Subject: Mobile gait trainer for stroke patients

We run a rehabilitation research department. Our patients relearn walking on a treadmill, but we want them to walk through real rooms. Please design a mobile gait trainer: an omnidirectional wheeled platform around the patient, a height-adjustable body support and a powered exoskeleton for the right leg. We need five a year.

Patients weigh up to 100 kg, are 1.60 to 1.80 m tall and up to 340 mm broad at the hips. The support must catch 1,000 N, carry a chosen share of body weight while the pelvis moves, and travel at least 170 mm. A handle may take 400 N. The leg repeats one gait: hip about 30° flexion and 10° extension, knee 0 to 60°, 20 strides a minute, with 35 N m at the hip and 20 N m at the knee. A control fault must not drive a joint beyond that range.

The platform should reach 1.2 m/s ahead, move off in any direction without first turning its wheels, and hold against a 300 N push from any side. All wheels must keep their grip where one corner of the floor lies 30 mm out of plane. Feet need 380 mm between frame parts. It passes a 1,300 mm double door and, with the support lowered, parks under a shelf 1,020 mm above the floor. Mass: 120 kg at most.

It works indoors, for 90 minutes on one charge. Therapist and patient must each be able to stop it, and one person must be able to free the patient without power. Gaps at moving parts follow IEC 60601-1.

Parts and labour should stay under €25,000 each, with little spent on tooling. The builder is a special-machinery firm with machining, sheet-metal, welding, printing and assembly shops, and the usual suppliers of castings, forgings, mouldings, gears, extrusions, heat treatment and electronics.

## Design

**What the brief asks in numbers**

1. **Load cases.** The user's 1,000 N acts 272 mm ahead of the lift screw: 272 N m. The handle's 400 N acts 520 mm ahead: 208 N m. For the lift's guide I double the user's load, because a fall is a jolt. Both loads lie inside the wheelbase, ±392 by ±382 mm, so they don't tip the platform over, provided that its suspension has stops.

**Moving off in any direction**

2. **Wheels.** Four steered drives would need eight motors and must turn before they move sideways. Ordinary omni wheels of 120 mm diameter run on rollers much smaller than the wheel, which drop into floor joints. I use pairs of 120 mm balls, each made of two free crowns on a driven shaft. The two balls of a pair stand 45° apart in phase: one bears while the other turns its gap or open pole to the floor.

3. **Wheel drives.** A diagonal push is the worst case, because only two wheels resist it: 300 / 2 × 0.06 = 9 N m each. The geared servo gives 11 N m at 150 rpm. Ahead, that makes 0.94 / cos 45° = 1.33 m/s. One belt drives both balls. At 11 N m it carries 11 / 0.0255 = 432 N of its 450 N.

4. **Uneven floor.** Four wheels on a rigid frame lose contact. Springing each wheel would let the brace sway. So the left lower frame is bolted to the upper frame, and the right one rocks 3° each way on a 16 mm cross shaft, centred by two preloaded struts. Its wheels touch the floor at least 668 mm apart, whichever balls bear, so it follows at least 668 × sin 3° = 35 mm.

**Carrying a patient who moves**

5. **Lift drive.** A self-locking screw can't follow the pelvis. A 12 × 4 ball screw runs back, so a set motor current bears a set weight, and the motor's brake holds after a stop. User, handle and about 150 N of moving parts make 1,550 N; the drive gives 1,790 N.

6. **Lift guide.** In the jolt case the forward moment is 544 + 208 + about 30 N m, and the sideways one about 109 N m. With blocks 108 mm apart in height, the worst takes 891 / (2 × 0.108) = 4.1 kN. Full-size 15 blocks hold 17 kN static, a factor of 4.1. The 7075 carriage has two ribs 33.5 mm deep, which lead the moment down to the lower blocks.

7. **Slots in the column.** The carriage's cross plate, 12 mm of 42CrMo4, leaves through slots 13.5 mm wide. Thinned to 6 mm, it would pass slots under the 8 mm that admits a finger, but a hard fall could bend it. So two bands cover the slots: angles of 1.5 mm steel sheet, welded to the brace's ears, which ride with the plate round the column's front corners. They rise up to 200 mm past its top.

8. **Brace.** Two arms slide in a common sleeve and are pinned in steps of 13 mm. Solid bars, milled to 0.12 mm of play, take the twist, so the pins only set the width.

**One gait that software can't exceed**

9. **Cams instead of joint motors.** Separate motors need another drive and a second gearmotor at the knee, and only software or extra stops would limit them. One motor turning two grooved cams fixes both range and phase. The price is that a new gait needs new cams.

10. **Leg torque.** Both joint loads together ask an estimated 35 N m peak at the cam shaft, with friction. The gearmotor gives 10 N m, 15 peak; through 7:23 helical gears at about 75% efficiency that is 25 and 37 N m. The crossed pair lets the motor lie under the arm. Angular contact bearings keep its thrust off the gearhead.

11. **A thigh that changes length.** Lengthening an ordinary belt drive by 60 mm takes 120 mm of belt, so an idler would have to move 60 mm. Instead, four bars form a kite with a pulley or idler at each corner. Its perimeter is constant, so one 1,100 mm belt fits from 388 to 448 mm. A screw with right- and left-hand threads sets it and locks itself.

**Stopping and getting free**

12. **Electrics.** A 48 V, 10 Ah battery holds 480 Wh. Two stop buttons break both the contactor coil and the drives' torque-off inputs. A reserve battery opens the wheel brakes, and a hex key winds the leg straight and the lift down. Fixed leads rise inside the column; the leg's then hang in a 50 mm radius conduit loop that pays out the lift's stroke.

**Making five a year**

- Frames: sawn and bent 20 mm S355 tube, welded, with laser-cut floors and deck. No casting patterns to pay for.
- Electronics bay: sawn slotted profile, so panels need no welded lugs.
- Panels and wheel plates: laser-cut 6061, which saves mass. Bearing seats are bored in one set-up.
- Gearboxes, carriage, links: milled from block, mostly in two set-ups.
- Shafts, pins and spacers: turned.
- Gears: hobbed 16MnCr5, case-hardened, with ground seats. Cams: laser-cut, milled and hardened, with ground bores.
- Belt covers and leg shell: sintered PA12, so no mould.
- Ball treads: TPU moulded over the aluminium core, keyed by a groove and eight holes. This is the one mould, for 80 pieces a year.
- Bought: servos, drives, batteries, belts, pulleys, rails, ball screw, bearings, struts and load cells.

**Order of assembly and service**

1. Weld and paint the frames.
2. Build the balls between their wheel plates and screw these units under the lower frames. Then add motors, pulleys, belts and covers, with the balls of each pair set 45° apart.
3. Fit electronics, posts and beams, then the upper frame, panels and rocking frame.
4. Build the lift on its spine, lower it into the column and close the casing.
5. Fit the brace with its slot bands, then arms and handles.
6. Build both gearboxes, phase the cams, then fit links, cover and belt.
7. Hang the leg on the right arm, wire it and test the stops unloaded.

A wheel unit comes off downward by six screws, once its covers, belt and motor are off. Wheel belts are retensioned by jack screws outside their covers.

**Check against the brief**

- Door, 1,300 mm: met; about 1,146 mm wide over screw heads, 1,110 long.
- Shelf, 1,020 mm: met; the column is 1,000 high, and with the support lowered the slot bands end level with it.
- Mass, 120 kg: to be tested; estimated at 100 kg.
- Foot room, 380 mm: met; 430 between the front tips.
- Hips, 340 mm: met; 383 between the leg's pivot and the left arm.
- Height, 1.60 to 1.80 m: **missed**. The thigh adjusts far enough, but the hip axis stops at 924 mm, which suits about 1.70 m. The carriage then lies 1 mm under the cap, and the shelf forbids a column tall enough for 1.80 m. The sleeve must therefore sit 80 mm higher on the cross plate, on brackets still to be sized for the jolt case and shaped round the width pins, which reach 8 mm below the sleeve: 54 mm bring the hip axis to 924 × 1.80 / 1.70 = 978, and 26 are in hand for longer legs and the pelvis's rise.
- Support travel, 170 mm: met; 200.
- Chosen share of weight: to be tested; the control must make up for friction and the motor's inertia as the pelvis moves.
- Catching 1,000 N, and 400 N on a handle: to be tested. The guide holds. The drive holds 1,550 N, but the doubled load asks 2,550 of its 2,700 N peak, so the catch has yet to be worked out. The weak pieces are the arms: where one leaves its corner, the doubled load and the handle's bend it with 1,000 × 0.161 + 400 × 0.410 = 325 N m, about 250 MPa of the tube's 355; at the 7 mm cable hole, 286 N m make about 270. In the cross plate, the user alone twists each of its necks with 122 N m, and the doubled load that sizes the guide, with the handle's, with 342 N m. Necks of 6 mm would see about 680 MPa in shear, beyond yield. At the plate's full 12 mm it is 342,000 / (0.28 × 46 × 12²) = 184 MPa, and about 210 MPa where a rebate clears the column's front strap. The neck beside the handle may have to bear up to 440 N m, about 270 MPa at the rebate. The plate, its screws and the arms still need a proof load before any patient uses the trainer.
- Gait range: met; hip 30° and 9.8°, knee 60°. The stride is short, 530 mm.
- 20 strides a minute: met by the drive's 22.5. Joint torques: to be tested, as the peak leaves little reserve.
- 1.2 m/s: met; 1.33. Push of 300 N: to be tested; the drives hold 2 × 11 / 0.06 = 367 N on the diagonal, but without a patient's weight the treads need a friction of about 150 / 245 = 0.6. The servo's 18 N m peak would load the belt to 707 N, above its rating. Each wheel drive is therefore limited to 11 N m, at the cost of a gentler start. The brakes grip through the same belts, so whether these bear a stop from full speed is to be tested too.
- Floor 30 mm out of plane: **missed** without a patient. The travel is at least 35, but at 30 the struts push back with 2 × 150 × 5.2 × 0.116 = 181 N m. That takes 181 / 0.668 = 271 N off a wheel that bears about 245, so softer struts are needed; grip under load to be tested.
- 90 minutes: to be tested; 480 Wh allows an average of 320 W.
- Stops and release: provided, to be tested. The leg has no brake and yields after a stop. The raised slot bands stand 47 mm from the lift screw, in the way of the hex key's 74 mm leg. So that leg goes into the screw and the 29 mm one turns it, with up to 1.5 / 0.027 = 56 N against the motor's brake.
- IEC 60601-1 gaps: **missed** at the leg; the open cams and links still need assessment. Cams, followers and link pivots must get printed guards, still to be shaped round the swing of links and leads, which may take some of the 43 mm left beside the widest hips. Met at the lift slots, where the bands leave 1 mm. With user and handle together the cross plate twists by about 0.004 rad, which takes 237 × 0.004 = 0.9 mm of that at the bands' lower ends; beside a loaded handle it twists more, so the gap must be widened, still under 8 mm; whether they rub on the column is to be tested. Not shown at the rocking frame: at its rear end 130 mm close to 101, and the struts' bay stands open; both need guards.
- €25,000: not costed; a priced parts list is still to be drawn up. Stock tube and profile, printed covers and a single leg motor serve it.

Other trade-offs: the crossed gears touch at a point and are the leg's wearing part; their life must be worked out before release. The leg gearmotor, 38 mm in diameter and 92 long, is short for its torque and has no confirmed supplier, so one must be found first.

**To do next**

The sleeve's brackets and the leg's guards aren't in the model below yet.

1. Draw the leg's guards; no trainer is released before that.
2. Size the sleeve's brackets; release waits for them too, as taller patients don't fit.
3. Choose softer struts, widen the slot bands' gap and draw the rocking frame's guards; the model has none of these.

design.py (build123d, millimetres) builds the pieces and their assembly, and ends with product, the parts list, where each made piece names the folder of its shop programs. Its other words: bodies: what moves as one, the first standing still; joins: how the copies of a body hold; joints: a tree, each at 0 in the pose drawn; stops: copies that meet at the end of a range; loops: pins that close a linkage; couples: gears, screws, belts and cables; followers: pushed along until they touch; rolls: how it runs on the floor; cables: drawn only; order: each copy with the way it comes from, and how far; show: about six seconds of the product at work; along: threaded on before the wire is fixed; carries: the load of its use; yearly: how many are made in a year; spec: the ratings, loads, sizes and flows of such a product; drives: what moves each axis; tools: tool points with their payload. Part 1 of 6:

FILE: design.py
"""Mobile gait trainer: omnidirectional platform on four MY3 wheels, body support on a lift, and a cam-driven leg."""
import math
from collections import defaultdict
from functools import cache
from itertools import accumulate, product as pairs

from build123d import *


# Platform. x points to the user's left, y backward; the origin lies on the floor between the wheels.
HALF, SIDE, CORNER_R = 570, 220, 335  # half the width, half a straight side, radius of the corners
GAP, NOOK_R = 305, 90  # half the walking opening, radius of its corners
TUBE, TUBE_WALL, INNER_WALL = 20, 2, 3  # the inner bow bears the rocker's load and the column's
LOW_Z, FLOOR_T, TOP_Z, DECK_T = 118, 4, 268, 1.5  # undersides of the lower and the upper frame
FLOOR_HALF, TIP_X, TIP_Y = 225, 215, 285  # floor plates; where the guards' tip rails lie and turn
BOX_HALF, BOX_FRONT, BOX_BACK, BOX_TOP_T = 210, 215, 385, 6
BAY_BACK, PANEL_T = 125, 3
SPINE_X = -437
DECK_BRACE = 202  # the diagonal from the rocker's side to the box, along x and along y
PANEL_PITCH, BOX_PITCH = 86, 88
PROFILE_SLOT = [(3.1, 10), (3.1, 8.4), (5.5, 8.4), (5.5, 6.6), (2.9, 4)]  # half a groove of 20 x 20 profile, slot 6
PROFILE_LIP, PROFILE_CORE = 1.6, 4.2
BRACKET_LEG, BRACKET_HOLE = 20, 12
DRIVER_D = 7  # holes in the lower frames, for a driver to the screws above them
RIVET_NUT_D, RIVET_NUT_HEAD, RIVET_NUT_L, RIVET_NUT_NECK = 7, 7.9, 12, 6.5  # M5

# Wheel unit. Its own x points outward along the shafts; its origin lies on the floor between the two balls.
WHEEL_X, WHEEL_Y = 392, 382
BALL_R, BALL_Y, CROWN_ANGLE, CORE_R = 60, 67.5, 22.5, 55  # gap and open pole each span twice CROWN_ANGLE
PLATE_T, INNER_X, OUTER_X = 8, -74, 66  # the faces that look at the balls
PLATE_HALF, HEAD_HALF = 100, 75
INNER_BOTTOM, SHOULDER_Z, INNER_TOP, OUTER_BOTTOM = 25, 128, 207, 44
MOTOR_Z, SERVO, GEARHEAD_D, GEARHEAD_L, SERVO_L, ENCODER_L = 170, 60, 58, 52, 105, 35
GEARHEAD_SPIGOT, GEARHEAD_PCD = 32, 48
COVER_DEPTH, COVER_WALL, COVER_SPLIT = 38, 3, 100
ROLLER_D, ROLLER_L, SIDE_ROLLER, LOW_ROLLER_Z = 26, 30, (49, 129), 46
ROLLER_AXLE, ROLLER_SCREW_L, ROLLER_WASHER = 14, 16, (12, 1.6)  # the axle's foot and its screw's washer bridge the slot in the plate
ROLLER_TRAVEL, JACK_SCREW_L = 6, 25  # each way: 3 mm of slack to fit the belt, 4 mm of take-up in hand
JACK_RISE, JACK_L, JACK_W = 18, 24, 8  # tensioner blocks: above their rollers, length, section
AXLE_D, AXLE_SHOULDER, AXLE_END = 28, 23, 51  # cross axle in a ball
TREAD_GROOVE, TREAD_PEG, TREAD_PEG_R = 2, 6, 38  # where the tread is keyed into its core
SHAFT_D, SPACER_L = 12, 3

# HTD 5M belts, 25 wide, on hubless 32-tooth pulleys. Of their 450 N a wheel's rated torque takes 432 and the knee's 342
BELT_PITCH, BELT_W, BELT_BACK, BELT_LAND, BELT_TOOTH = 5, 25, 1.2, 0.6, [(0.6, 1.9), (1.05, 1.6), (1.4, 1), (1.55, 0)]
PULLEY_TEETH, PULLEY_FLANGE, PULLEY_FACE, PULLEY_L, PULLEY_KEY = 32, 54, 26, 28, 16
KEYS = {12: (4, 2.5, 1.8), 17: (5, 3, 2.3)}  # DIN 6885, by shaft: width, depth in the shaft, depth in the hub

# Suspension
PIVOT_X, PIVOT_Z, PIVOT_D, ROCK = -402, 172, 16, 3
PEDESTAL_GAP, PEDESTAL_T, PEDESTAL_HOLE = 96, 18, 28
HANGER_T, HANGER_PLATE_T = 12, 6
STRUT_FOOT, STRUT_HEAD, STRUT_D, CLEVIS_PIN, CLEVIS_HOLE = 125, 100, 20, 16, 20.5

# Column. Its own origin lies on the floor under its middle.
COLUMN_Y, COLUMN, COLUMN_WALL, SEAM_Z, COLUMN_TOP, CAP_T = 263, 90, 4, 738, 1000, 13
SEAM_PITCH, SIDE_PITCH, SEAM_EDGE = 25, 21, 6.5
SLOT_W = 13.5  # passes the cross plate at its full thickness; a finger enters 8 (IEC 60601-1, table 20), so bands cover the slots
FOOT_H, KNEE_L, KNEE_H, KNEE_T = 40, 55, 52, 6  # the foot in the tube, and the gusseted brackets beside it
FOOT_PLATE_HALF, FOOT_PLATE_T = 100, 10  # doubles the box top under the column
LIFT_UP, LIFT_DOWN, LEAD = 32, 168, 4
SPINE_T, SPINE_BOTTOM, RAIL_X, RAIL_BOTTOM, RAIL_L = 8, 520, 19, 614, 372
RAIL_W, RAIL_H, RAIL_WAIST, RAIL_PITCH, RAIL_END, RAIL_SINK = 15, 15, 11, 60, 6, (7.5, 5.3)  # full-size profile rail 15
GUIDE_W, GUIDE_H, GUIDE_GAP, GUIDE_L, GUIDE_STEEL_L, GUIDE_PITCH, GUIDE_THREAD = 34, 28, 4.3, 61.4, 39.4, 26, 5  # its standard block
GUIDE_ZS, NUT_Z, SCREW_Y, THRUST_Z, LIFT_MOTOR_Z = (815, 923), 861, -9, 612, 528
THRUST_H, THRUST_HALF, THRUST_CAP_T = 22, 21, 3
CARRIAGE_HALF, CARRIAGE_T, CARRIAGE_FLOOR, CARRIAGE_RIB, CARRIAGE_TAIL = 36, 7.5, 3.5, (10.5, 24), 21  # a rib on each side of the ball screw, from x to x
NUT_WINDOW_HALF, NUT_WINDOW_ZS, NUT_WINDOW_R = 16, (840, 898), 6  # in the carriage, between the upper and the lower blocks
NUT_BLOCK_H, NUT_BLOCK_PLAY, NUT_FLANGE_HALF, NUT_FLANGE_T, NUT_FLANGE_EDGE, NUT_FLANGE_SINK = 30, 0.2, 26, 7, 7, (8.5, 2.5)
SCREW_COLLAR_D, SCREW_COLLAR_L = 15, 5  # the ball screw stands on a 7200 bearing, whose abutment is 14.2 at least
CROSS_H, CROSS_T, CROSS_DROP, CROSS_HOLE = 46, 12, 5, 14  # its middle lies so far under the brace's, its screws so far from its middle
CROSS_REBATE, STRAP_HALF = 10, 32  # where the cross plate passes the front strap
BAND_T, BAND_LEG, BAND_LAP = 1.5, 14, 7.5  # slot bands: sheet, leg before the column, overlap behind the slot
HEX_KEY, HEX_KEY_Z, RELEASE_Z = (4, 74, 29), 460, 360  # to lower the lift and to free the wheels without power
HARNESS_AT, HARNESS_OFF, HARNESS_HOLE, HARNESS_REACH, HARNESS_ANGLE = (22, 600), 17, 20, 80, 45  # the angled socket of the leg's cables on the column's right side
CONDUIT_D, CONDUIT_R, CONDUIT_DROP, GLAND_PLATE_T = 16, 50, 20, 4  # their hanging loop

# Body support
BRACE_Z, BRACE_Y, ARM_X, ARM_FRONT = 936, 196.5, 223.5, -80
ARM, ARM_WALL, CORNER, CORNER_WALL, CORNER_LEG, PLUG_WELDS = 25, 2, 30, 2, 53.5, (22, 38)
SLEEVE, SLEEVE_WALL, SLEEVE_L, INDEX_PITCH, INDEX_HOLES = 32, 3, 145, 13, 10
BAR_IN, BAR_FIT, BAR_BEVEL, WIDTH_STEPS, WIDTH_STOP = 40, 0.12, 1.5, 3, (48, 7)
EAR_X, EAR_L, EAR_T = 60, 25, 10
HANDLE_D, HANDLE_IN, HANDLE_OUT, HANDLE_R, HANDLE_ANGLE, GRIP_L, COLLAR_D, COLLAR_L = 20, 40, 133, 80, 42, 60, 28, 14

# Leg. Its own x points backward, y up and z toward the user; its origin lies on the hip axis.
HIP_Y, HIP_Z, THIGH, THIGH_TRAVEL = -18, 892, 388, 60
GEARBOX_OUT, GEARBOX_FLOOR, GEARBOX_RIM, LID_T = -1, 5, 30, 5  # levels along the hip axis
HIP_FRONT, HIP_BACK, HIP_BOTTOM = -24, 64, -77
BOSS_D, BOSS_END, CLIP_Z, PULLEY_Z = 28, -20.4, -16.7, -21
MODULE, PINION_TEETH, WHEEL_TEETH, SPUR_FACE = 1.5, 20, 40, (5.5, 12)
HELIX, HELIX_MODULE, HELIX_PINION, HELIX_WHEEL, HELIX_FACE, HELIX_L = -45, 2, 7, 23, (13, 22), 12  # left-handed, so that the wheel's thrust relieves the bearing beside the cam
BACKLASH = 0.12
CAM_SHAFT_D, CAM_COLLAR, CAM_RECESS, CAM_WASHER_D, CAM_WASHER_T, WHEEL_DOWEL_R = 17, 1, 1.5, 22, 3, 14.5
HIP_CAM_ANGLE, KNEE_CAM_ANGLE = -57, -110  # where each cam lies from its belt shaft
CAM_Z, CAM_T, GROOVE_DEPTH, GROOVE_PLAY, FOLLOWER_D, HIP_CAM_R, CAM_RIM, CAM_WINDOW = 36, 10, 7.5, 0.25, 12, 51, 3, 26
STUD_L, STUD_THREAD, STUD_SEAT = 12, 6.5, (6.01, 6)  # a follower's plain shank bears in a reamed seat
HIP_LEVER, KNEE_LEVER, KNEE_LEVER_ANGLE, KNEE_PIVOT = 34, 22, -4, (11, -8)
# A short-stepped gait: hip -10 to 30, knee 0 to 60, stride 530. From cam 265 through 0 to 145 the foot stands on the floor and only moves back; from 70 on the knee bends and the heel rises over the toes.
# The toe leaves the floor at 145 with the knee at 50, and swings only forward, 18 to 25 above it. The heel stays 10 clear of the box, which a knee that bent sooner would strike.
HIP_GAIT = [(17.8, 143), (3.3, -18), (1.8, -9), (0.7, -113)]  # harmonics: degrees, phase
KNEE_GAIT = [(30.8, 175), (8.3, 0), (1, -36), (1.3, -142)]
NOSE_Z, NOSE_T, LINK_Z, LINK_T, LINK_W = 47, 6, 48, 12, 20
PIN_D, PIN_L, PIN_HEAD_T, PILOT_D, PILOT_L, EYE_D = 14, 12, 3.5, 10, 4, 22  # the pivots of hip and knee
LINK_END, TONGUE_L, SLEEVE_END, SLEEVE_PAD = -168, 18, -280, (26, 8, 1.5)
CALF_L, CALF_W, CALF_FOOT_W, CALF_T, CALF_X = 168, 18, 22, 8, -8
STAY_Y, STAY_W, STAY_H, STAY_FOOT, STAY_FOOT_T = -110, 14, 18, 32, 3
SENSOR_YS, SENSOR_HOLES = (-143, -143), (5, 17)
LEG_MOTOR_D, LEG_MOTOR_L, MOTOR_BRACKET_T = 38, 92, 6
RETAINER_T, BEARING_PLATE_T, MOTOR_SHAFT_D, MOTOR_PIN, PINION_COLLAR, FORK_PLAY, FORK_LEAD = 4, 8, 10, 19, 18, 0.3, 0.8
COVER_Z, COVER_T, SHELL_Z, SHELL_WALL = -2, 6, -60, 2.5
SHELL_HOLE = 3.6  # ISO 273 coarse for M3: the sintered shell's length scatters
COVER_CORNERS = [(0, 0, 31), (-88, -47, 31), (0, -448, 31), (88, -47, 31)]
COVER_HOLES = [(-91, -52), (-86, -48)]
UPPER_BAR, LOWER_BAR, BAR_T, GUIDE_AT, BAR_PLAY = 100, 352.5, 3, 103, 0.2  # kite linkage
TIE_GAP, TIE_EYE, POST_AT = 39, 22.03, 176  # each bar has a tie beyond the belt, so that pulleys, idlers and snubbers are borne on both sides
SNUBBER, SNUBBER_D, SNUBBER_AXLE, SNUBBER_COLLAR, ECCENTRIC = (40, 12), 26, 17, 5, 2  # along and beside an upper bar
SNUBBER_PIN_ANGLES, SNUBBER_PIN_D, SNUBBER_PIN_DEPTH = (90, 180, 270), 3, 4.5  # holes in the axle's collar, for the pin that turns it
HOUSING_HALF, HOUSING_H, HOUSING_WALL, END_T, ADJUSTER_Z, NUT_OFFSET, NUT_W, ADJUSTER_PITCH = 59, 38, 6, 5, 17, 11, 14, 1.5

# Electrics
BATTERY, BATTERY_AT = (130, 130, 75), (475, 35)
RESERVE, RESERVE_AT, RESERVE_HOLE = (54, 44, 48), (472, 175), 34
DRIVE, DRIVE_X, DRIVE_PITCH, DRIVE_HOLES = (26, 90, 70), -165, 30, 50
DRIVE_SOCKETS = [(-28, 10), (-3, 10), (22, 10), (39, 4)]  # keyed, each with its half length: motor and brake; encoder; power; CAN, torque-off and logic supply
BOARD, BOARD_R, BOARD_T, BOARD_AT, BOARD_RISE = (110, 140), 3, 1.6, (62, 300), 11
BOARD_HOLES = [(50, 65), (-50, 65), (-50, -65), (50, -65), (15, -13)]
BOARD_PLUGS = {"supply": (44, 22), "coil": (44, 0), "stop": (44, -22), "CAN": (-44, 22), "limits": (-44, 0), "keypad": (-44, -22), "thigh": (-22, -40), "calf": (2, -40), "thumb": (26, -40)}
BOARD_PLUGS |= {"bus": (44, 50), "reserve": (30, -58), "release": (2, -58), "brakes": (-28, -58)}
CONTACTOR_AT, FUSE_AT, PORT_AT, PORT_D, STOP_Z = (152, 286), (400, 175), (262, 232), 32, 876
FUSE_BLOCK, FUSE_BLOCK_AT, FUSE_BLOCK_HOLE, FUSE_PITCH, KEYPAD_AT, KEYPAD_HOLE = (56, 42, 26), (153, 335), 34, 6.5, (-8, 948), 26
MOUNT_RISE, WHEEL_LANE, THUMB_PORT_Y = 8, 349, 115  # cables: above their tie mounts, under the floors, out of an arm

# Metric screws: pitch and clearance hole
PITCH = {3: 0.5, 4: 0.7, 5: 0.8, 6: 1, 8: 1.25, 10: 1.5}
CLEAR = {3: 3.4, 4: 4.5, 5: 5.5, 6: 6.6, 8: 9}
ANGULAR = {"7200": (10, 30, 9), "708": (8, 22, 7), "71902": (15, 28, 7)}  # angular contact
BEARINGS = {"6001": (12, 28, 8), "6003": (17, 35, 10), "608": (8, 22, 7), "6801": (12, 21, 5), "6900": (10, 22, 6), "6901": (12, 24, 6), "6903": (17, 30, 7), "688": (8, 16, 5), **ANGULAR}
SEATS = {size: (outside - 0.01, high) for size, (_, outside, high) in BEARINGS.items()}  # light press
FLOATING = {size: (outside + 0.01, high) for size, (_, outside, high) in BEARINGS.items()}  # the outer ring slides in
TIGHT = {3: 2.97, 4: 3.97}  # reamed holes that grip a dowel
WHEEL_DOWEL_HOLE = 3.99  # ground: a hardened wheel bears only a light press
DOWEL_SLIP, DOWEL_SLOT, BRIDGE_PIN_DEPTH = 3.01, 4, 8  # what goes over two dowels has a hole for one and a slot for the other
CIRCLIPS = {8: (7.6, 0.8, 1.5, 3.2, 1.8), 28: (26.6, 1.5, 3.2, 4.7, 4.2)}  # groove, thickness, width, lugs, gap

PX, NX, PY, NY, PZ, NZ = (1, 0, 0), (-1, 0, 0), (0, 1, 0), (0, -1, 0), (0, 0, 1), (0, 0, -1)
ABOVE, BELOW = (Align.CENTER, Align.CENTER, Align.MIN), (Align.CENTER, Align.CENTER, Align.MAX)
BOTH, CUT = (-1, 1), Mode.SUBTRACT


# ---- Features that many pieces share


def polar(r, angle, centre=(0, 0)):
    return centre[0] + r * math.cos(math.radians(angle)), centre[1] + r * math.sin(math.radians(angle))


def frame(origin, z, x=None):
    return Location(Plane(origin, x_dir=x, z_dir=z))


def seats(points, way):
    """Places on a face; way points out of it, to where drill and screw come from."""
    return [frame(p, way) for p in points]


def level(points, z, way=PZ):
    return seats([(*p, z) for p in points], way)


def sunk(places, depth):
    return [p * Pos(0, 0, -depth) for p in places]


def drill(places, d, depth):
    with Locations(*places):
        Cylinder(d / 2, depth, align=BELOW, mode=CUT)


def tap(places, m, depth, blind=False):
    drill(places, m, depth)
    if blind:
        drill(places, m - PITCH[m], depth + 2 * PITCH[m])


def sink(places, d, mouth):
    with Locations(*places):
        Cone(d / 2, mouth / 2, (mouth - d) / 2, align=BELOW, mode=CUT)


def countersink(places, m, depth):
    drill(places, CLEAR[m], depth)
    sink(places, CLEAR[m], 2.24 * m)


def bore(places, d, depth):
    """A seat with its lead-in."""
    drill(places, d, depth)
    sink(places, d, d + 0.8)


def block(x, y, z, mode=Mode.ADD):
    with Locations((sum(x) / 2, sum(y) / 2, sum(z) / 2)):
        Box(abs(x[1] - x[0]), abs(y[1] - y[0]), abs(z[1] - z[0]), mode=mode)


def boss(places, d, height):
    with Locations(*places):
        Cylinder(d / 2, height, align=ABOVE)


def rounded(points):
    """A face through corners (x, y) or (x, y, radius), counter-clockwise or not."""
    face = Face(Wire.make_polygon([p[:2] for p in points]))
    for p in points:
        if len(p) > 2:
            face = face.fillet_2d(p[2], [min(face.vertices(), key=lambda v: math.dist((v.X, v.Y), p[:2]))])
    return face if face.normal_at().Z > 0 else -face


def mirrored(points):
    return points + [(-p[0], *p[1:]) for p in points[::-1]]


def rectangle(x, y, radius=2):
    return rounded([(x[0], y[0], radius), (x[1], y[0], radius), (x[1], y[1], radius), (x[0], y[1], radius)])


def section(steps, hole=(), edge=0.4):
    """Half the section of a turned piece. steps: (diameter, from z, to z) along its outside; hole: the same along its bore. Free edges are chamfered."""
    side = lambda rows: [(d / 2, z) for d, z0, z1 in rows for z in (z0, z1)]
    points = side(steps) + (side(hole)[::-1] if hole else [(0, steps[-1][2]), (0, steps[0][1])])
    out = []
    for a, p, b in zip(points[-1:] + points[:-1], points, points[1:] + points[:1]):
        la, lb = math.dist(a, p), math.dist(p, b)
        convex = (p[0] - a[0]) * (b[1] - p[1]) - (p[1] - a[1]) * (b[0] - p[0]) > 0
        if convex and p[0] > 0 and min(la, lb) > 2.4 * edge:
            out += [tuple(u + (v - u) * edge / n for u, v in zip(p, q)) for q, n in ((a, la), (b, lb))]
        else:
            out.append(p)
    return Plane.XZ * Face(Wire.make_polygon(out))


def keyseat(z, length, d=SHAFT_D):
    """A seat for a key, toward +x of a shaft along z."""
    width, depth, _ = KEYS[d]
    extrude(Plane((d / 2 - depth, 0, z), x_dir=PZ, z_dir=PX) * slot(length, width), 2 * depth, dir=PX, mode=CUT)


def keyway(z0, z1, d=SHAFT_D):
    width, _, depth = KEYS[d]
    block((0, d / 2 + depth), (-width / 2, width / 2), (z0, z1), mode=CUT)


def wrap(wheels):
    """A band round wheels (x, y, radius; negative where it runs on the band's back), counter-clockwise: for each wheel, the angle at which the band meets it and the angle through which it lies on it."""
    normals = [math.degrees(math.atan2(b[1] - a[1], b[0] - a[0]) - math.acos((a[2] - b[2]) / math.dist(a[:2], b[:2]))) for a, b in zip(wheels, wheels[1:] + wheels[:1])]
    return [(n0, (n1 - n0) % 360 if w[2] > 0 else -((n0 - n1) % 360)) for w, n0, n1 in zip(wheels, normals[-1:] + normals[:-1], normals)]


def hull(wheels, offset=0):
    """The face inside that band."""
    arcs = [[polar(w[2] + offset, start + k * sweep / 2, w) for k in range(3)] for w, (start, sweep) in zip(wheels, wrap(wheels))]
    return Face(Wire([e for a, b in zip(arcs, arcs[1:] + arcs[:1]) for e in (Edge.make_three_point_arc(*a), Edge.make_line(a[2], b[0]))]))


def slot(length, width):
    return hull([((width - length) / 2, 0, width / 2), ((length - width) / 2, 0, width / 2)])


def belt_line(wheels):
    """The pitch length of a belt, and the point that lies s along it from the middle of its first wheel and h outside it."""
    laps = wrap(wheels)
    ends = [(polar(w[2], start, w), polar(w[2], start + sweep, w)) for w, (start, sweep) in zip(wheels, laps)]
    parts = [n for w, lap, a, b in zip(wheels, laps, ends, ends[1:] + ends[:1]) for n in (math.radians(lap[1]) * w[2], math.dist(a[1], b[0]))]
    marks = [0, *accumulate(parts)]

    def point(s, h):
        s = (s + parts[0] / 2) % marks[-1]
        k = max(i for i in range(len(parts)) if marks[i] <= s)
        wheel, (start, sweep), run = wheels[k // 2], laps[k // 2], s - marks[k]
        if k % 2 == 0:
            return polar(wheel[2] + h, start + sweep * run / parts[k], wheel)
        return polar(run, start + sweep + 90, polar(wheel[2] + h, start + sweep, wheel))

    return marks[-1], point


def belt_outline(wheels):
    length, point = belt_line(wheels)
    teeth = round(length / BELT_PITCH)
    tooth = [(-u, depth) for u, depth in BELT_TOOTH[::-1]] + BELT_TOOTH
    inside = [point(k * length / teeth + u, -BELT_LAND - depth) for k in range(teeth) for u, depth in tooth]
    return Face(hull(wheels, BELT_BACK).outer_wire(), [Wire.make_polygon(inside)])


def gear_radius(module, teeth, helix=0):
    return module * teeth / 2 / math.cos(math.radians(helix))


def gear_outline(module, teeth, helix=0):
    """Involute teeth of 20 degrees, one of them on +x."""
    r, pressure = gear_radius(module, teeth, helix), math.atan(math.tan(math.radians(20)) / math.cos(math.radians(helix)))
    base, root, tip = r * math.cos(pressure), r - 1.25 * module, r + module
    involute = lambda a: math.tan(a) - a
    half = lambda q: math.degrees(math.pi / 2 / teeth - BACKLASH / 2 / r + involute(pressure) - involute(math.acos(min(1, base / q))))
    radii, edges = [max(base, root), (max(base, root) + tip) / 2, tip], []
    for mid in (360 * k / teeth for k in range(teeth)):
        for side in BOTH:
            edges.append(Edge.make_three_point_arc(*[polar(q, mid + side * half(q)) for q in radii]))
            if base > root:
                edges.append(Edge.make_line(polar(root, mid + side * half(root)), polar(base, mid + side * half(root))))
        edges.append(Edge.make_three_point_arc(*[polar(tip, mid + k * half(tip)) for k in (-1, 0, 1)]))
        edges.append(Edge.make_line(polar(root, mid + half(root)), polar(root, mid + 360 / teeth - half(root))))
    face = Face(Wire(edges))
    return face if face.normal_at().Z > 0 else -face


def helical_teeth(teeth, z0, z1):
    """Left-handed teeth; in their middle plane one lies on +x."""
    twist = math.degrees((z1 - z0) * math.tan(math.radians(HELIX)) / gear_radius(HELIX_MODULE, teeth, HELIX))
    return Solid.extrude_linear_with_rotation(Pos(0, 0, z0) * Rot(0, 0, -twist / 2) * gear_outline(HELIX_MODULE, teeth, HELIX), (0, 0, z0), (0, 0, z1 - z0), twist)


def box_section(w, h, wall):
    return Face(rectangle((-w / 2, w / 2), (-h / 2, h / 2), wall).outer_wire(), [Wire.make_rect(w - 2 * wall, h - 2 * wall)])


def tube(length, start=0, end=0, size=TUBE, wall=TUBE_WALL):
    """Square tube along x from 0. A mitre moves an end by its tangent times y."""
    lean = [math.tan(math.radians(a)) * size for a in (start, end)]
    extrude(Plane.YZ.offset(-size) * box_section(size, size, wall), length + 2 * size, dir=PX)
    extrude(rounded([(-lean[0], -size), (length - lean[1], -size), (length + lean[1], size), (lean[0], size)]), size, both=True, mode=Mode.INTERSECT)


def bent_tube(corners, wall=TUBE_WALL):
    """Frame tube along corners (x, y) and (x, y, radius) at z = 0."""
    path = Wire.make_polygon([p[:2] for p in corners], close=False)
    path = path.fillet_2d(corners[1][2], [v for v in path.vertices() if any(len(p) > 2 and math.dist((v.X, v.Y), p[:2]) < 1 for p in corners)])
    sweep(Plane(path @ 0, x_dir=PZ, z_dir=path % 0) * box_section(TUBE, TUBE, wall), path)


def profile_outline():
    groove = [(x, y) for x, y in PROFILE_SLOT] + [(-x, y) for x, y in PROFILE_SLOT[::-1]]
    return [p for k in range(4) for x, y in [(TUBE / 2, TUBE / 2), *groove] for p in [((x, y), (-y, x), (-x, -y), (y, -x))[k]]]


def profile(length):
    """Slotted 20 x 20 profile along z from 0."""
    extrude(rounded(profile_outline()), length, dir=PZ)
    drill(level([(0, 0)], length), PROFILE_CORE, length)


# ---- Sizes that follow from the others

MID = TUBE / 2
FLOOR_Z, DECK_Z = LOW_Z + TUBE + FLOOR_T, TOP_Z + TUBE
ARC = (HALF - CORNER_R, SIDE)  # centre of a corner
REAR = SIDE + CORNER_R
OUTER_RAIL, INNER_RAIL, BAY_W = HALF - MID, GAP + MID, HALF - GAP - 2 * TUBE
BEAM_Z, POST_L = TOP_Z - MID, TOP_Z - FLOOR_Z
BAY_YS, BOX_YS, BOX_X = (MID - SIDE, BAY_BACK - MID), (BOX_FRONT + MID, BOX_BACK - MID), BOX_HALF - MID
BAY_L, BAY_MID, BOX_D = BAY_BACK + SIDE - 2 * TUBE, (BAY_BACK - SIDE) / 2, BOX_BACK - BOX_FRONT - 2 * TUBE
BAY_POSTS, BOX_POSTS = list(pairs((INNER_RAIL, OUTER_RAIL), BAY_YS)), list(pairs((-BOX_X, BOX_X), BOX_YS))
BAY_TIES, BOX_TIES = [BAY_MID + s * 1.25 * PANEL_PITCH for s in BOTH], [s * 1.5 * BOX_PITCH for s in BOTH]  # screws from the beams up into the frame
PANEL_YS = [BAY_MID + k * PANEL_PITCH for k in (-1.5, -0.5, 0.5, 1.5)]
POST_SCREW_ZS, POST_MID = (177, 238), 210
SIDE_PANEL_NUTS = [(y, BEAM_Z) for y in PANEL_YS] + [(y, POST_MID) for y in BAY_YS]
REAR_PANEL_NUTS = list(pairs((-BOX_X, BOX_X), POST_SCREW_ZS))
FRONT_PANEL_NUTS = REAR_PANEL_NUTS + [(k * BOX_PITCH, BEAM_Z) for k in range(-2, 3)]
END_PANEL_NUTS = [(y, POST_MID) for y in BOX_YS]
SWITCH_AT, JACK_AT, BRANCH_FUSE_AT = (60, 215), (110, 215), (160, 215)
BOX_TOP_TIES = [(s * 40, BOX_YS[1]) for s in BOTH]  # hold the box top down behind the column
TIP_RAIL = TIP_X + MID
TIP_TURN = TIP_Y + MID * math.tan(math.radians(22.5))  # where the middles of tip rail and diagonal meet
GUARD_END = SIDE + 2
GUARD_SCREWS = [(TIP_RAIL, TIP_Y + 15), (TIP_RAIL, TIP_Y + 150), *[polar(CORNER_R - MID, a, ARC) for a in (4, 32, 60, 88)]]
HANGER_PLATE_SCREWS = list(pairs((-OUTER_RAIL, -INNER_RAIL), BAY_TIES))
OUTER_NUTS = seats([(HALF, y, 0) for y in PANEL_YS], PX) + level([(OUTER_RAIL, y) for y in BAY_TIES] + HANGER_PLATE_SCREWS[:2], -MID, NZ)
INNER_NUTS = seats([(GAP, y, 0) for y in PANEL_YS], NX) + level([(INNER_RAIL, y) for y in BAY_TIES] + [(x, BOX_YS[0]) for x in BOX_TIES] + HANGER_PLATE_SCREWS[2:], -MID, NZ)
PEDESTAL_XS = [PIVOT_X + s * (PEDESTAL_GAP + PEDESTAL_T) / 2 for s in BOTH]
PEDESTAL_BOLTS = list(pairs(PEDESTAL_XS, (-PEDESTAL_HOLE, PEDESTAL_HOLE)))
clevis_holes = lambda y: [(PIVOT_X + a * CLEVIS_HOLE, b * y) for a, b in pairs(BOTH, BOTH)]
HANGER_XS = [PIVOT_X + s * ((PEDESTAL_GAP - HANGER_T) / 2 - 1.1) for s in BOTH]
HANGER_Z, HANGER_HOLE = TOP_Z - HANGER_PLATE_T, 19
STRUT_LOW, STRUT_HIGH = FLOOR_Z + CLEVIS_PIN, HANGER_Z - CLEVIS_PIN
STRUT_L = math.hypot(STRUT_FOOT - STRUT_HEAD, STRUT_HIGH - STRUT_LOW)
STRUT_TRAVEL = STRUT_L - math.dist((STRUT_HEAD, STRUT_HIGH - PIVOT_Z), polar(math.hypot(STRUT_FOOT, STRUT_LOW - PIVOT_Z), math.degrees(math.atan2(STRUT_LOW - PIVOT_Z, STRUT_FOOT)) + ROCK))
BATTERY_SCREWS = [(BATTERY_AT[0] + a * 45, BATTERY_AT[1] + b * (BATTERY[1] / 2 + 7)) for a, b in pairs(BOTH, BOTH)]
DRIVE_XS = [DRIVE_X + k * DRIVE_PITCH for k in range(6)]
DRIVE_SCREWS = [(x, BOARD_AT[1] + s * DRIVE_HOLES) for x in DRIVE_XS for s in BOTH]
BOARD_SCREWS = [(BOARD_AT[0] + x, BOARD_AT[1] + y) for x, y in BOARD_HOLES]
POWER_SCREWS = [(x + s * half, y) for (x, y), half in ((CONTACTOR_AT, 23), (FUSE_BLOCK_AT, FUSE_BLOCK_HOLE)) for s in BOTH]
FUSE_SCREWS = [(FUSE_AT[0] + s * 23, FUSE_AT[1]) for s in BOTH]
RESERVE_SCREWS = [(RESERVE_AT[0] + s * RESERVE_HOLE, RESERVE_AT[1]) for s in BOTH]

CARRIER_Z = LOW_Z - 1.5 * PLATE_T  # its middle plane
BELT_X = INNER_X - PLATE_T  # the inner plate's face toward the belt
PULLEY_R = PULLEY_TEETH * BELT_PITCH / 2 / math.pi
TOOTH_TIP = BELT_LAND + BELT_TOOTH[0][1]
CROWN_BASE, CROWN_TOP = polar(BALL_R, CROWN_ANGLE)[::-1]
CROWN_WEB = (AXLE_SHOULDER + BEARINGS["6001"][2], AXLE_END - BEARINGS["6001"][2])  # between the two bearings of a crown
ROLLERS = [(-SIDE_ROLLER[0], SIDE_ROLLER[1]), (0, LOW_ROLLER_Z), SIDE_ROLLER]
WHEEL_BELT = [(0, MOTOR_Z, PULLEY_R), (*ROLLERS[0], -ROLLER_D / 2 - BELT_BACK), (-BALL_Y, BALL_R, PULLEY_R), (*ROLLERS[1], ROLLER_D / 2 + TOOTH_TIP), (BALL_Y, BALL_R, PULLEY_R), (*ROLLERS[2], -ROLLER_D / 2 - BELT_BACK)]
across = lambda x, points, way: seats([(x, *p) for p in points], way)
BALLS = [(s * BALL_Y, BALL_R) for s in BOTH]
GEARHEAD_HOLES = [polar(GEARHEAD_PCD / 2, 45 + 90 * k) for k in range(4)]
GEARHEAD_SCREWS = across(BELT_X, [(y, MOTOR_Z + z) for y, z in GEARHEAD_HOLES], NX)
INNER_SCREWS = across(BELT_X, [(y, CARRIER_Z) for y in (-36, -12, 12, 36)], NX)
OUTER_SCREWS = level([(OUTER_X + PLATE_T / 2, y) for y in (-85, -62, 62, 85)], CARRIER_Z + PLATE_T / 2)
JACK_HOLES = [(y + s * 8, z + JACK_RISE) for y, z in ROLLERS for s in BOTH]
jack_lug = lambda y, z: frame((BELT_X - COVER_DEPTH - JACK_W / 2 - 0.5, y, z + JACK_RISE + JACK_W / 2), PZ)
HOOD_HOLES = list(pairs((8 - HEAD_HALF, HEAD_HALF - 8), (SHOULDER_Z + 4, INNER_TOP - 9)))
PAN_SCREWS = level([(INNER_X - PLATE_T / 2, s * 40) for s in BOTH], INNER_BOTTOM - COVER_WALL, NZ)
QUARTER = Pos(WHEEL_X, WHEEL_Y, -CARRIER_Z) * Rot(0, 0, 45)  # a wheel unit, seen from its carrier

BASE_Z, INSIDE, CAP_Z = DECK_Z + BOX_TOP_T, COLUMN / 2 - COLUMN_WALL, COLUMN_TOP - CAP_T
SPINE_Y = INSIDE - SPINE_T
GUIDE_Y, CROSS_Y = SPINE_Y - GUIDE_H, 0.5 - INSIDE  # their front faces
CARRIAGE_Y = CROSS_Y + CROSS_T
CROSS_Z = BRACE_Z - CROSS_DROP
CROSS_BOTTOM, CROSS_TOP = CROSS_Z - CROSS_H / 2, CROSS_Z + CROSS_H / 2
seam_row = lambda way: [k * (SIDE_PITCH if way[0] else SEAM_PITCH) for k in (-1, 0, 1)]
face_row = lambda way, z, ts=None: seats([(way[0] * COLUMN / 2 + t * abs(way[1]), way[1] * COLUMN / 2 + t * abs(way[0]), z) for t in ts or seam_row(way)], way)
CAP_ROW, UPPER_ROW, LOWER_ROW = COLUMN_TOP - SEAM_EDGE, SEAM_Z + SEAM_EDGE, SEAM_Z - SEAM_EDGE
STRAP_ZS, LIMIT_Y, LIMIT_ZS = (775, 830, 885, 950), -15, (765, 970)
LIMIT_CLIP_ZS = (732, 800, 865, 930)  # clips keep the limit sensors' leads off the carriage
FLAG_SEAT = frame((CARRIAGE_RIB[1], LIMIT_Y, BRACE_Z), PX)  # a screw head that passes 1 from the limit sensors
SPINE_FEET = face_row(PY, SPINE_BOTTOM + 40, (-SEAM_PITCH, SEAM_PITCH))
SPINE_HEAD = face_row(PY, CAP_Z - 9, (-31, 0, 31))
BUNDLE_D, CLIP_AT, CLIP_HOLE = 11, (-34.5, SPINE_Y - 6.5, HARNESS_AT[1] - 26), 12  # the leg's cables in the column
CLIP_SEAT = frame((CLIP_AT[0] + CLIP_HOLE, SPINE_Y, CLIP_AT[2]), NY)
HARNESS_SEAT = frame((-COLUMN / 2, *HARNESS_AT), NX, (0, *polar(1, -HARNESS_ANGLE)))  # the plug points backward and down
HARNESS_HOLES = list(pairs((-11.5, 11.5), (-11.5, 11.5)))
HARNESS_END = polar(HARNESS_REACH, -HARNESS_ANGLE, HARNESS_AT)
LOOP_CENTRE = polar(CONDUIT_R, -90 - HARNESS_ANGLE, HARNESS_END)
GLAND_AT = (-COLUMN / 2 - HARNESS_OFF, LOOP_CENTRE[0] - CONDUIT_R)
GLAND_PLATE_HOLES = [(s * 6.5 - EAR_X, CROSS_Y + CROSS_T / 2) for s in BOTH]
RELEASE_SEAT = frame((0, COLUMN / 2, RELEASE_Z), PY)
FOOT_FRONT = face_row(NY, BASE_Z + 23, (-22, 0, 22))
FOOT_SIDES = [p for way in (PX, NX) for p in face_row(way, BASE_Z + 28, (-12, 12))]
FOOT_HOLES, HEEL_HOLES = ([(s * 31, y) for s in BOTH] for y in (-31, 31))  # the rear pair takes the user's moment
KNEE_HOLES, CABLE_WINDOW = list(pairs((-82, 82), (-12, 12))), 20
RAIL_ZS = range(RAIL_BOTTOM + RAIL_END, RAIL_BOTTOM + RAIL_L, RAIL_PITCH)
GUIDE_HOLES = [(a * GUIDE_PITCH / 2, b * GUIDE_PITCH / 2) for a, b in pairs(BOTH, BOTH)]
guide_screws = lambda holes, grip: seats([(s * (RAIL_X + x), GUIDE_Y - grip, z0 + z) for s in BOTH for z0 in GUIDE_ZS for x, z in holes], NY)
INNER_GUIDE_SCREWS, OUTER_GUIDE_SCREWS = guide_screws(GUIDE_HOLES[:2], CARRIAGE_FLOOR), guide_screws(GUIDE_HOLES[2:], CARRIAGE_T)
NUT_BLOCK_SCREWS = seats([(s * (NUT_WINDOW_HALF + CARRIAGE_RIB[1]) / 2, CARRIAGE_Y - NUT_FLANGE_T, z) for s, z in pairs(BOTH, (NUT_Z + NUT_FLANGE_EDGE, CROSS_BOTTOM - NUT_FLANGE_EDGE))], NY)
CROSS_SCREWS = seats([(s * 17.5, CROSS_Y, z) for s, z in pairs(BOTH, (CROSS_BOTTOM + CROSS_REBATE + 9, CROSS_Z + CROSS_HOLE))], NY)
EAR_SCREWS = seats([(a * EAR_X, CROSS_Y + CROSS_T, CROSS_Z + b * CROSS_HOLE) for a, b in pairs(BOTH, BOTH)], PY)
NUT_HOLES = [polar(16, 45 + 90 * k, (0, SCREW_Y)) for k in range(4)]
LIFT_MOTOR_HOLES = [polar(35, 45 + 90 * k, (0, SCREW_Y)) for k in range(4)]  # 60 servo flange: 50 spigot, 70 bolt circle
THRUST_SCREWS = seats([(s * 12, INSIDE, THRUST_Z - 10) for s in BOTH], PY)
THRUST_CAP_HOLES = list(pairs((-15, 15), (SCREW_Y - 15, SCREW_Y + 15)))
COUPLING_SCREWS = [(NY, 7, 14), (PX, 7, 15), (NY, 27, 11.5), (PX, 27, 12)]  # side, height, radius at the socket; the first of each hub bears on a flat
SHELF_SCREWS = seats([(s * 12, INSIDE, LIFT_MOTOR_Z + 5) for s in BOTH], PY)
STOP_SCREWS = seats([(-15, COLUMN / 2, STOP_Z + s * 32) for s in BOTH], PY)
KEYPAD_SCREWS = seats([(KEYPAD_AT[0] + s * KEYPAD_HOLE, COLUMN / 2, KEYPAD_AT[1]) for s in BOTH], PY)
STOP_PORT, KEYPAD_PORT = [(x, COLUMN / 2, SPINE_BOTTOM - 20) for x in (-15, 15)]
INDEX_XS = [(k - (INDEX_HOLES - 1) / 2) * INDEX_PITCH for k in range(INDEX_HOLES)]
GRIP_START = polar(HANDLE_R, HANDLE_ANGLE - 90, (HANDLE_OUT, HANDLE_R))
GRIP_END = polar(GRIP_L, HANDLE_ANGLE, GRIP_START)
ARM_BACK, BAR_OUT = BRACE_Y + CORNER / 2 - CORNER_WALL, ARM_X - ARM / 2  # an arm runs through its corner, and the bar meets its side
CORNER_X = BAR_OUT + CORNER / 2 - CORNER_WALL  # the arm is clamped against the corner's inner wall for welding
BAR_HALF, WIDTH_TRAVEL = (SLEEVE - BAR_FIT) / 2 - SLEEVE_WALL, WIDTH_STEPS * INDEX_PITCH

LEG_X = -ARM_X - (GEARBOX_FLOOR + GEARBOX_RIM) / 2
ARM_UNDER, LID_Z, AXIS_Z = BRACE_Z - ARM / 2 - HIP_Z, GEARBOX_RIM + LID_T, (GEARBOX_FLOOR + GEARBOX_RIM) / 2
HUB_TOP = LID_Z - 2 - BEARINGS["6003"][2]  # where the bearing in a lid begins
SEAT_TOP = GEARBOX_OUT + 1 + BEARINGS["6903"][2]  # where the bearing in a box ends
HUB_BOTTOM, WASHER_Z = SEAT_TOP + CAM_COLLAR, CAM_Z + CAM_T - CAM_RECESS
CAM_SHAFT_END = WASHER_Z - 0.3
GEAR_KEY, CAM_KEY = ((HUB_BOTTOM + HUB_TOP) / 2, 14), (CAM_Z + 4.1, 8)  # middle and length
CAM_SEATS = [(GEAR_KEY[0], GEAR_KEY[1] + KEYS[CAM_SHAFT_D][0]), (CAM_KEY[0] + 2, CAM_KEY[1] + 4 + KEYS[CAM_SHAFT_D][0])]  # the second runs out of the shaft's end
WHEEL_DOWELS = [(0, s * WHEEL_DOWEL_R) for s in BOTH]
GEAR_CENTRES = gear_radius(MODULE, PINION_TEETH + WHEEL_TEETH)
HIP_CAM, KNEE_CAM = polar(GEAR_CENTRES, HIP_CAM_ANGLE), polar(GEAR_CENTRES, KNEE_CAM_ANGLE)
MOTOR_Y = HIP_CAM[1] + gear_radius(HELIX_MODULE, HELIX_PINION + HELIX_WHEEL, HELIX)
BRACKET_X = HIP_BACK + BEARING_PLATE_T
LEG_MOTOR_X = BRACKET_X + MOTOR_BRACKET_T
PINION_JOURNALS = [(BEARINGS[size][0] + 0.01, x - HIP_CAM[0], x - HIP_CAM[0] + BEARINGS[size][2]) for size, x in (("708", HIP_FRONT), ("71902", HIP_BACK))]  # diameter, from, to
ARM_BOLTS = list(pairs((1, 13), (ARM_UNDER + 5.5, ARM_UNDER + ARM - 5.5)))
TAB_HOLES = [(x, ARM_UNDER + 5.5) for x in (78, 92)]
HIP_LID_SCREWS, HIP_DOWELS, HIP_BRIDGE_SCREWS = [(-16, -68), (57, -16), (56, 25), (-16, -25)], [(-16, -55), (40, 25)], [(-8, 24), (8, 24)]
MOTOR_BRACKET_SCREWS = across(LEG_MOTOR_X, [(-15, 5.5), (26, 5.5)], PX)
BEARING_PLATE_SCREWS = across(BRACKET_X, [(MOTOR_Y + s * 20, AXIS_Z - 1.5) for s in BOTH], PX)
RETAINER_SCREWS = across(HIP_FRONT - RETAINER_T, [(MOTOR_Y + s * 17, AXIS_Z) for s in BOTH], NX)
LEG_MOTOR_HOLES = [polar(15, 45 + 90 * k) for k in range(4)]
KNEE_TOP, FOOT_T, FOOT_THREAD = 25, 8.5, 5  # the thigh bar's foot and its two screws take the knee's whole torque
KNEE_OUTLINE = [(-14, KNEE_TOP, 8), (-54, -14, 15), (-54, -80, 12), (24, -80, 12), (24, -15, 8), (42, 3, 6), (42, KNEE_TOP, 6)]
HIP_OUTLINE = [(HIP_FRONT, ARM_UNDER), (HIP_FRONT, HIP_BOTTOM, 6), (HIP_BACK - 20, HIP_BOTTOM, 10), (HIP_BACK, HIP_BOTTOM + 20, 10), (HIP_BACK, ARM_UNDER)]
KNEE_LID_SCREWS, KNEE_DOWELS = [(-46, -72), (16, -72), (-42, -14)], [(-30, -1), (19, -22)]
BRIDGE_ANGLE = math.degrees(math.atan2(KNEE_PIVOT[1] - KNEE_CAM[1], KNEE_PIVOT[0] - KNEE_CAM[0]))  # the knee bridge points away from its cam
BRIDGE_HOLES, BRIDGE_PINS = [(25, s * 6) for s in BOTH], [(25, s * 13) for s in BOTH]
KNEE_BRIDGE_SCREWS, KNEE_BRIDGE_DOWELS = ([polar(y, BRIDGE_ANGLE + 90, polar(x, BRIDGE_ANGLE, KNEE_PIVOT)) for x, y in holes] for holes in (BRIDGE_HOLES, BRIDGE_PINS))
FOOT_SCREWS = seats([(0, KNEE_TOP + FOOT_T, z) for z in (7.5, 16.5)], PY)
KNEE_FOLLOWER = polar(KNEE_LEVER, KNEE_LEVER_ANGLE - 90)
LINK_FACE, HEAD_Z = LINK_Z + LINK_T, NOSE_Z + NOSE_T + 1  # the links' inner faces, and the outer faces of their heads
EYE_TOP = HEAD_Z - 1 + PIN_L
STAY_HOLES, STAY_FEET = [(0, STAY_Y + s * 5) for s in BOTH], [(a * (STAY_FOOT / 2 - 3.5), STAY_Y + b * 5) for a, b in pairs(BOTH, BOTH)]
TONGUE_HOLES = [(s * 4, LINK_END - TONGUE_L / 2) for s in BOTH]
sensor_holes = lambda x, y: [(x + a * SENSOR_HOLES[0], y + b * SENSOR_HOLES[1]) for a, b in pairs(BOTH, BOTH)]
BAR_ZS = [COVER_Z - COVER_T - k * (BAR_T + BAR_PLAY) for k in (1, 2)]  # outer faces of the two layers of bars
KEEPER_Z = BAR_ZS[1] - BAR_PLAY
TIE_ZS = [z - TIE_GAP - BAR_T for z in BAR_ZS]  # and of their ties
LEG_BELT_Z, JOURNAL_Z = PULLEY_Z - PULLEY_L / 2, TIE_ZS[1] + BAR_PLAY / 2
JOURNAL_TOP, BELT_KEY = JOURNAL_Z + BEARINGS["6900"][2], (PULLEY_Z - PULLEY_KEY, 20)
SHAFT_SHOULDER, BOND_GAP = 14.5, 0.03
BELT_JOURNALS = [(BEARINGS["6900"][0] - BOND_GAP, JOURNAL_Z, JOURNAL_TOP), (SHAFT_D + 0.01, JOURNAL_TOP, GEARBOX_FLOOR - 1)]  # diameter, from, to
SNUBBER_SCREWS = [(SNUBBER[0] + ECCENTRIC, s * SNUBBER[1]) for s in BOTH]

SHELL_SCREWS = [frame((*polar(along, start + sweep + 90, polar(corner[2], start + sweep, corner)), COVER_Z - COVER_T / 2 - 0.5), (*polar(1, start + sweep), 0))
                for corner, (start, sweep), alongs in zip(COVER_CORNERS, wrap(COVER_CORNERS), ((50,), (75, 205, 335), (74, 204, 334), (52,))) for along in alongs]
END_SCREWS = across(HOUSING_HALF + END_T, [(s * (HOUSING_H - HOUSING_WALL) / 2 * 0.96, ADJUSTER_Z) for s in BOTH], PX)


def kite(length):
    """The rear side joint of the linkage and the guide pin on its lower bar, with the knee shaft that far under the hip."""
    angle = math.degrees(math.acos((UPPER_BAR**2 + length**2 - LOWER_BAR**2) / (2 * UPPER_BAR * length)))
    joint = polar(UPPER_BAR, angle - 90)
    return joint, tuple(a + (b - a) * GUIDE_AT / LOWER_BAR for a, b in zip(joint, (0, -length)))


SIDE_JOINT, GUIDE_PIN = kite(THIGH)
NUT_TRAVEL = GUIDE_PIN[0] - kite(THIGH + THIGH_TRAVEL)[1][0]
BAR_ANGLE = math.degrees(math.atan2(*SIDE_JOINT[::-1]))
REAR_WHEELS = [(*SIDE_JOINT, PULLEY_R), (*polar(SNUBBER[1], BAR_ANGLE + 90, polar(SNUBBER[0], BAR_ANGLE)), -SNUBBER_D / 2 - BELT_BACK)]  # the snubbers keep at least 14 teeth of the hip's pulley in the belt, which is 1100 long at every thigh length
LEG_BELT = [(0, 0, PULLEY_R), *[(-x, y, r) for x, y, r in REAR_WHEELS[::-1]], (0, -THIGH, PULLEY_R), *REAR_WHEELS]
SHAFT_ANGLE = 90  # as the belt's teeth set both belt shafts
meshed = lambda line: line + 180 + 180 / WHEEL_TEETH - (SHAFT_ANGLE - line) * PINION_TEETH / WHEEL_TEETH
HIP_KEY_ANGLE, KNEE_KEY_ANGLE = meshed(HIP_CAM_ANGLE), meshed(KNEE_CAM_ANGLE)
HELIX_ANGLE = 180 / HELIX_PINION - (HIP_KEY_ANGLE - 90) % (360 / HELIX_WHEEL) * HELIX_WHEEL / HELIX_PINION


def gait(harmonics, stride):
    """Flexion at that angle of the cam shaft, from the pose as drawn."""
    return sum(a * (math.cos(math.radians((k + 1) * stride + phase)) - math.cos(math.radians(phase))) for k, (a, phase) in enumerate(harmonics))


def cam_track(knee):
    """The path of the follower's middle on its cam, which turns clockwise. The knee cam also turns by half of the thigh's swing, which the belt passes on."""
    track = []
    for stride in range(0, 360, 4):
        hip = gait(HIP_GAIT, stride)
        if knee:
            at, centre, turn = polar(KNEE_LEVER, KNEE_LEVER_ANGLE - 90 + gait(KNEE_GAIT, stride), KNEE_PIVOT), KNEE_CAM, stride + hip * PINION_TEETH / WHEEL_TEETH - KNEE_KEY_ANGLE
        else:
            at, centre, turn = polar(HIP_LEVER, -90 - hip), HIP_CAM, stride - HIP_KEY_ANGLE
        track.append(polar(math.dist(at, centre), math.degrees(math.atan2(at[1] - centre[1], at[0] - centre[0])) + turn))
    return track


def beside_track(track, offset):
    """The face inside a line that runs so far outside a track."""
    line = Edge.make_spline([Vector(p) for p in track], periodic=True)
    points = [line @ t + (line % t).cross(Vector(PZ)) * offset for t in (k / 120 for k in range(120))]
    return Face(Wire([Edge.make_spline(points, periodic=True)]))


# ---- Frames and decks


def rivet_holes(places):
    drill(places, RIVET_NUT_D, MID)
    sink(places, RIVET_NUT_D, RIVET_NUT_HEAD)


def post_holes(points):
    """A post's screw bears on the tube's upper wall; its head passes the lower one."""
    drill(level(points, MID), CLEAR[5], TUBE)
    drill(level(points, -MID, NZ), 10.5, MID)


def driver_holes(points):
    drill(level(points, MID), DRIVER_D, TUBE)


def make_outer_bow():
    with BuildPart() as bow:
        bent_tube([(OUTER_RAIL, -SIDE), (OUTER_RAIL, REAR - MID, CORNER_R - MID), (-OUTER_RAIL, REAR - MID, CORNER_R - MID), (-OUTER_RAIL, -SIDE)])
        rivet_holes(OUTER_NUTS)
    return bow.part


def make_inner_bow():
    with BuildPart() as bow:
        bent_tube([(INNER_RAIL, -SIDE), (INNER_RAIL, BOX_YS[0], NOOK_R + MID), (-INNER_RAIL, BOX_YS[0], NOOK_R + MID), (-INNER_RAIL, -SIDE)], INNER_WALL)
        rivet_holes(INNER_NUTS)
        tap(level(BOX_POSTS[::2], MID), 5, MID)
    return bow.part


def make_lower_bow():
    with BuildPart() as bow:
        bent_tube([(TIP_X, MID - REAR), (OUTER_RAIL, MID - REAR, CORNER_R - MID), (OUTER_RAIL, REAR - MID, CORNER_R - MID), (TIP_X, REAR - MID)])
        block((0, ARC[0]), (-2 * REAR, 2 * REAR), (-TUBE, TUBE), mode=CUT)
        post_holes(BAY_POSTS[2:])
        driver_holes(pairs([OUTER_RAIL], BAY_TIES))
    return bow.part


def straight_tube(length, start=0, end=0, holes=(), ties=(), vent=True):
    with BuildPart() as rail:
        tube(length, start, end)
        if holes:
            post_holes([(x, 0) for x in holes])
            driver_holes([(x, 0) for x in ties])
        elif vent:
            drill(level([(length / 2, 0)], -MID, NZ), 4, MID)  # vent for welding
    return rail.part


def make_cross_tube():
    with BuildPart() as rail:
        add(straight_tube(BAY_W))
        drill(level([(BRACKET_HOLE, 0), (BAY_W - BRACKET_HOLE, 0)], MID), 6, MID)  # for the tips of the corner brackets' screws
    return rail.part


def make_spine_tube():
    return straight_tube(BAY_L)


def make_rear_spine_tube():
    return straight_tube(BOX_BACK - BAY_BACK)


def make_rear_link_tube():
    return straight_tube(-SPINE_X - MID - BOX_HALF)


def make_deck_brace():
    """Leads a share of the rocker's load to the box's rear corner."""
    return straight_tube(DECK_BRACE * math.sqrt(2), 45, -45)


def make_rib_tube():
    with BuildPart() as rib:
        tube(REAR - BOX_FRONT - 2 * TUBE)
        rivet_holes(level([(BOX_D + MID, 0)], MID))
    return rib.part


def make_box_top_tube():
    with BuildPart() as rail:
        tube(2 * (BOX_X - MID))
        rivet_holes(level([(BOX_X - MID + x, 0) for x in BOX_TIES], -MID, NZ) + level([(BOX_X - MID + x, 0) for x, _ in BOX_TOP_TIES], MID))
    return rail.part


def make_inner_rail():
    return straight_tube(FLOOR_HALF + BOX_FRONT + TUBE, holes=[FLOOR_HALF + y for y in BAY_YS], ties=[FLOOR_HALF + y for y in BAY_TIES])


def make_front_tip_rail():
    return straight_tube(REAR - TUBE - TIP_TURN, end=22.5, vent=False)


def make_diagonal_tube():
    return straight_tube((GAP - TIP_RAIL) * math.sqrt(2), -22.5, 45, vent=False)


def make_rear_tip_rail():
    return straight_tube(REAR - BOX_FRONT - 2 * TUBE)


def make_gusset_tube():
    return straight_tube((TIP_TURN - BOX_FRONT - TUBE - MID) * math.sqrt(2), 45, -45, vent=False)


def make_stub_tube():
    return straight_tube(GAP - TIP_X)


def make_box_front_tube():
    return straight_tube(BOX_HALF + GAP, holes=(MID, 2 * BOX_HALF - MID), ties=[BOX_HALF + x for x in BOX_TIES])


def make_box_rear_tube():
    return straight_tube(BOX_HALF + TIP_X, holes=(MID, 2 * BOX_HALF - MID), ties=[BOX_HALF + x for x in BOX_TIES])


def make_box_end_tube():
    return straight_tube(BOX_D)


def make_tip_block():
    """Closes the corner between a bow and its tip rail."""
    with BuildPart() as tip:
        extrude(rounded([(0, 0), (0, TUBE), (-TUBE, 0)]), MID, both=True)
    return tip.part


def tube_cap(wall):
    with BuildPart() as cap:
        Box(TUBE - 2 * wall - 0.1, TUBE - 2 * wall - 0.1, TUBE_WALL, align=BELOW)
    return cap.part


def make_tube_cap():
    return tube_cap(TUBE_WALL)


def make_inner_cap():
    return tube_cap(INNER_WALL)


def make_deck():
    with BuildPart() as deck:
        with BuildSketch():
            add(rounded(mirrored([(GAP, -SIDE), (HALF, -SIDE), (HALF, REAR, CORNER_R)])))
            add(rounded(mirrored([(GAP, -REAR), (GAP, BOX_FRONT, NOOK_R)])), mode=CUT)
            add(rounded(mirrored([(BOX_HALF + 0.5, 0), (BOX_HALF + 0.5, BOX_BACK + 0.5, 1)])), mode=CUT)
        extrude(amount=DECK_T)
    return deck.part


def make_left_floor():
    with BuildPart() as floor:
        block((GAP, HALF), (-FLOOR_HALF, FLOOR_HALF), (-FLOOR_T, 0))
        drill(level(BAY_POSTS, 0), CLEAR[5], FLOOR_T)
        drill(level(pairs((INNER_RAIL, OUTER_RAIL), BAY_TIES), 0), DRIVER_D, FLOOR_T)
        tap(level(BATTERY_SCREWS + FUSE_SCREWS + RESERVE_SCREWS + [(INNER_RAIL + MID + BRACKET_HOLE, BAY_YS[0]), (OUTER_RAIL - MID - BRACKET_HOLE, BAY_YS[0])], 0), 4, FLOOR_T)
    return floor.part


def make_right_floor():
    with BuildPart() as floor:
        block((-HALF, -GAP), (-FLOOR_HALF, FLOOR_HALF), (-FLOOR_T, 0))
        drill(level(PEDESTAL_BOLTS, 0), CLEAR[6], FLOOR_T)
        drill(level(HANGER_PLATE_SCREWS, 0), DRIVER_D, FLOOR_T)
        drill(level(clevis_holes(STRUT_FOOT), 0), CLEAR[5], FLOOR_T)
        tap(level([(PIVOT_X + CLEVIS_HOLE + 8, b * y) for b in BOTH for y in (STRUT_HEAD - 8, STRUT_HEAD + 2)], 0), 4, FLOOR_T)  # spare holes
    return floor.part


def make_box_floor():
    with BuildPart() as floor:
        block((-BOX_HALF, BOX_HALF), (BOX_FRONT, BOX_BACK), (-FLOOR_T, 0))
        drill(level(BOX_POSTS, 0), CLEAR[5], FLOOR_T)
        drill(level(pairs(BOX_TIES, BOX_YS), 0), DRIVER_D, FLOOR_T)
        tap(level(DRIVE_SCREWS + POWER_SCREWS, 0), 4, FLOOR_T)
        tap(level(BOARD_SCREWS, 0), 3, FLOOR_T)
    return floor.part


def guard_corner(radius):
    """A platform corner of that radius, from the guard's end to its tip."""
    with BuildSketch() as corner:
        with Locations(ARC):
            Circle(radius)
        add(rounded([(ARC[0], GUARD_END), (2 * HALF, GUARD_END), (2 * HALF, 2 * HALF), (ARC[0], 2 * HALF)]), mode=Mode.INTERSECT)
    return corner.sketch


def make_seat_ring():
    with BuildPart() as ring:
        with BuildSketch(Plane.XY.offset(-PLATE_T / 2)):
            add(guard_corner(CORNER_R))
            add(guard_corner(CORNER_R - TUBE), mode=CUT)
            add(rounded([(TIP_X, TIP_Y), (ARC[0], TIP_Y), (ARC[0], REAR), (TIP_X, REAR - TUBE)]))
        extrude(amount=PLATE_T)
        tap(level(GUARD_SCREWS, PLATE_T / 2), 6, PLATE_T)
    return ring.part
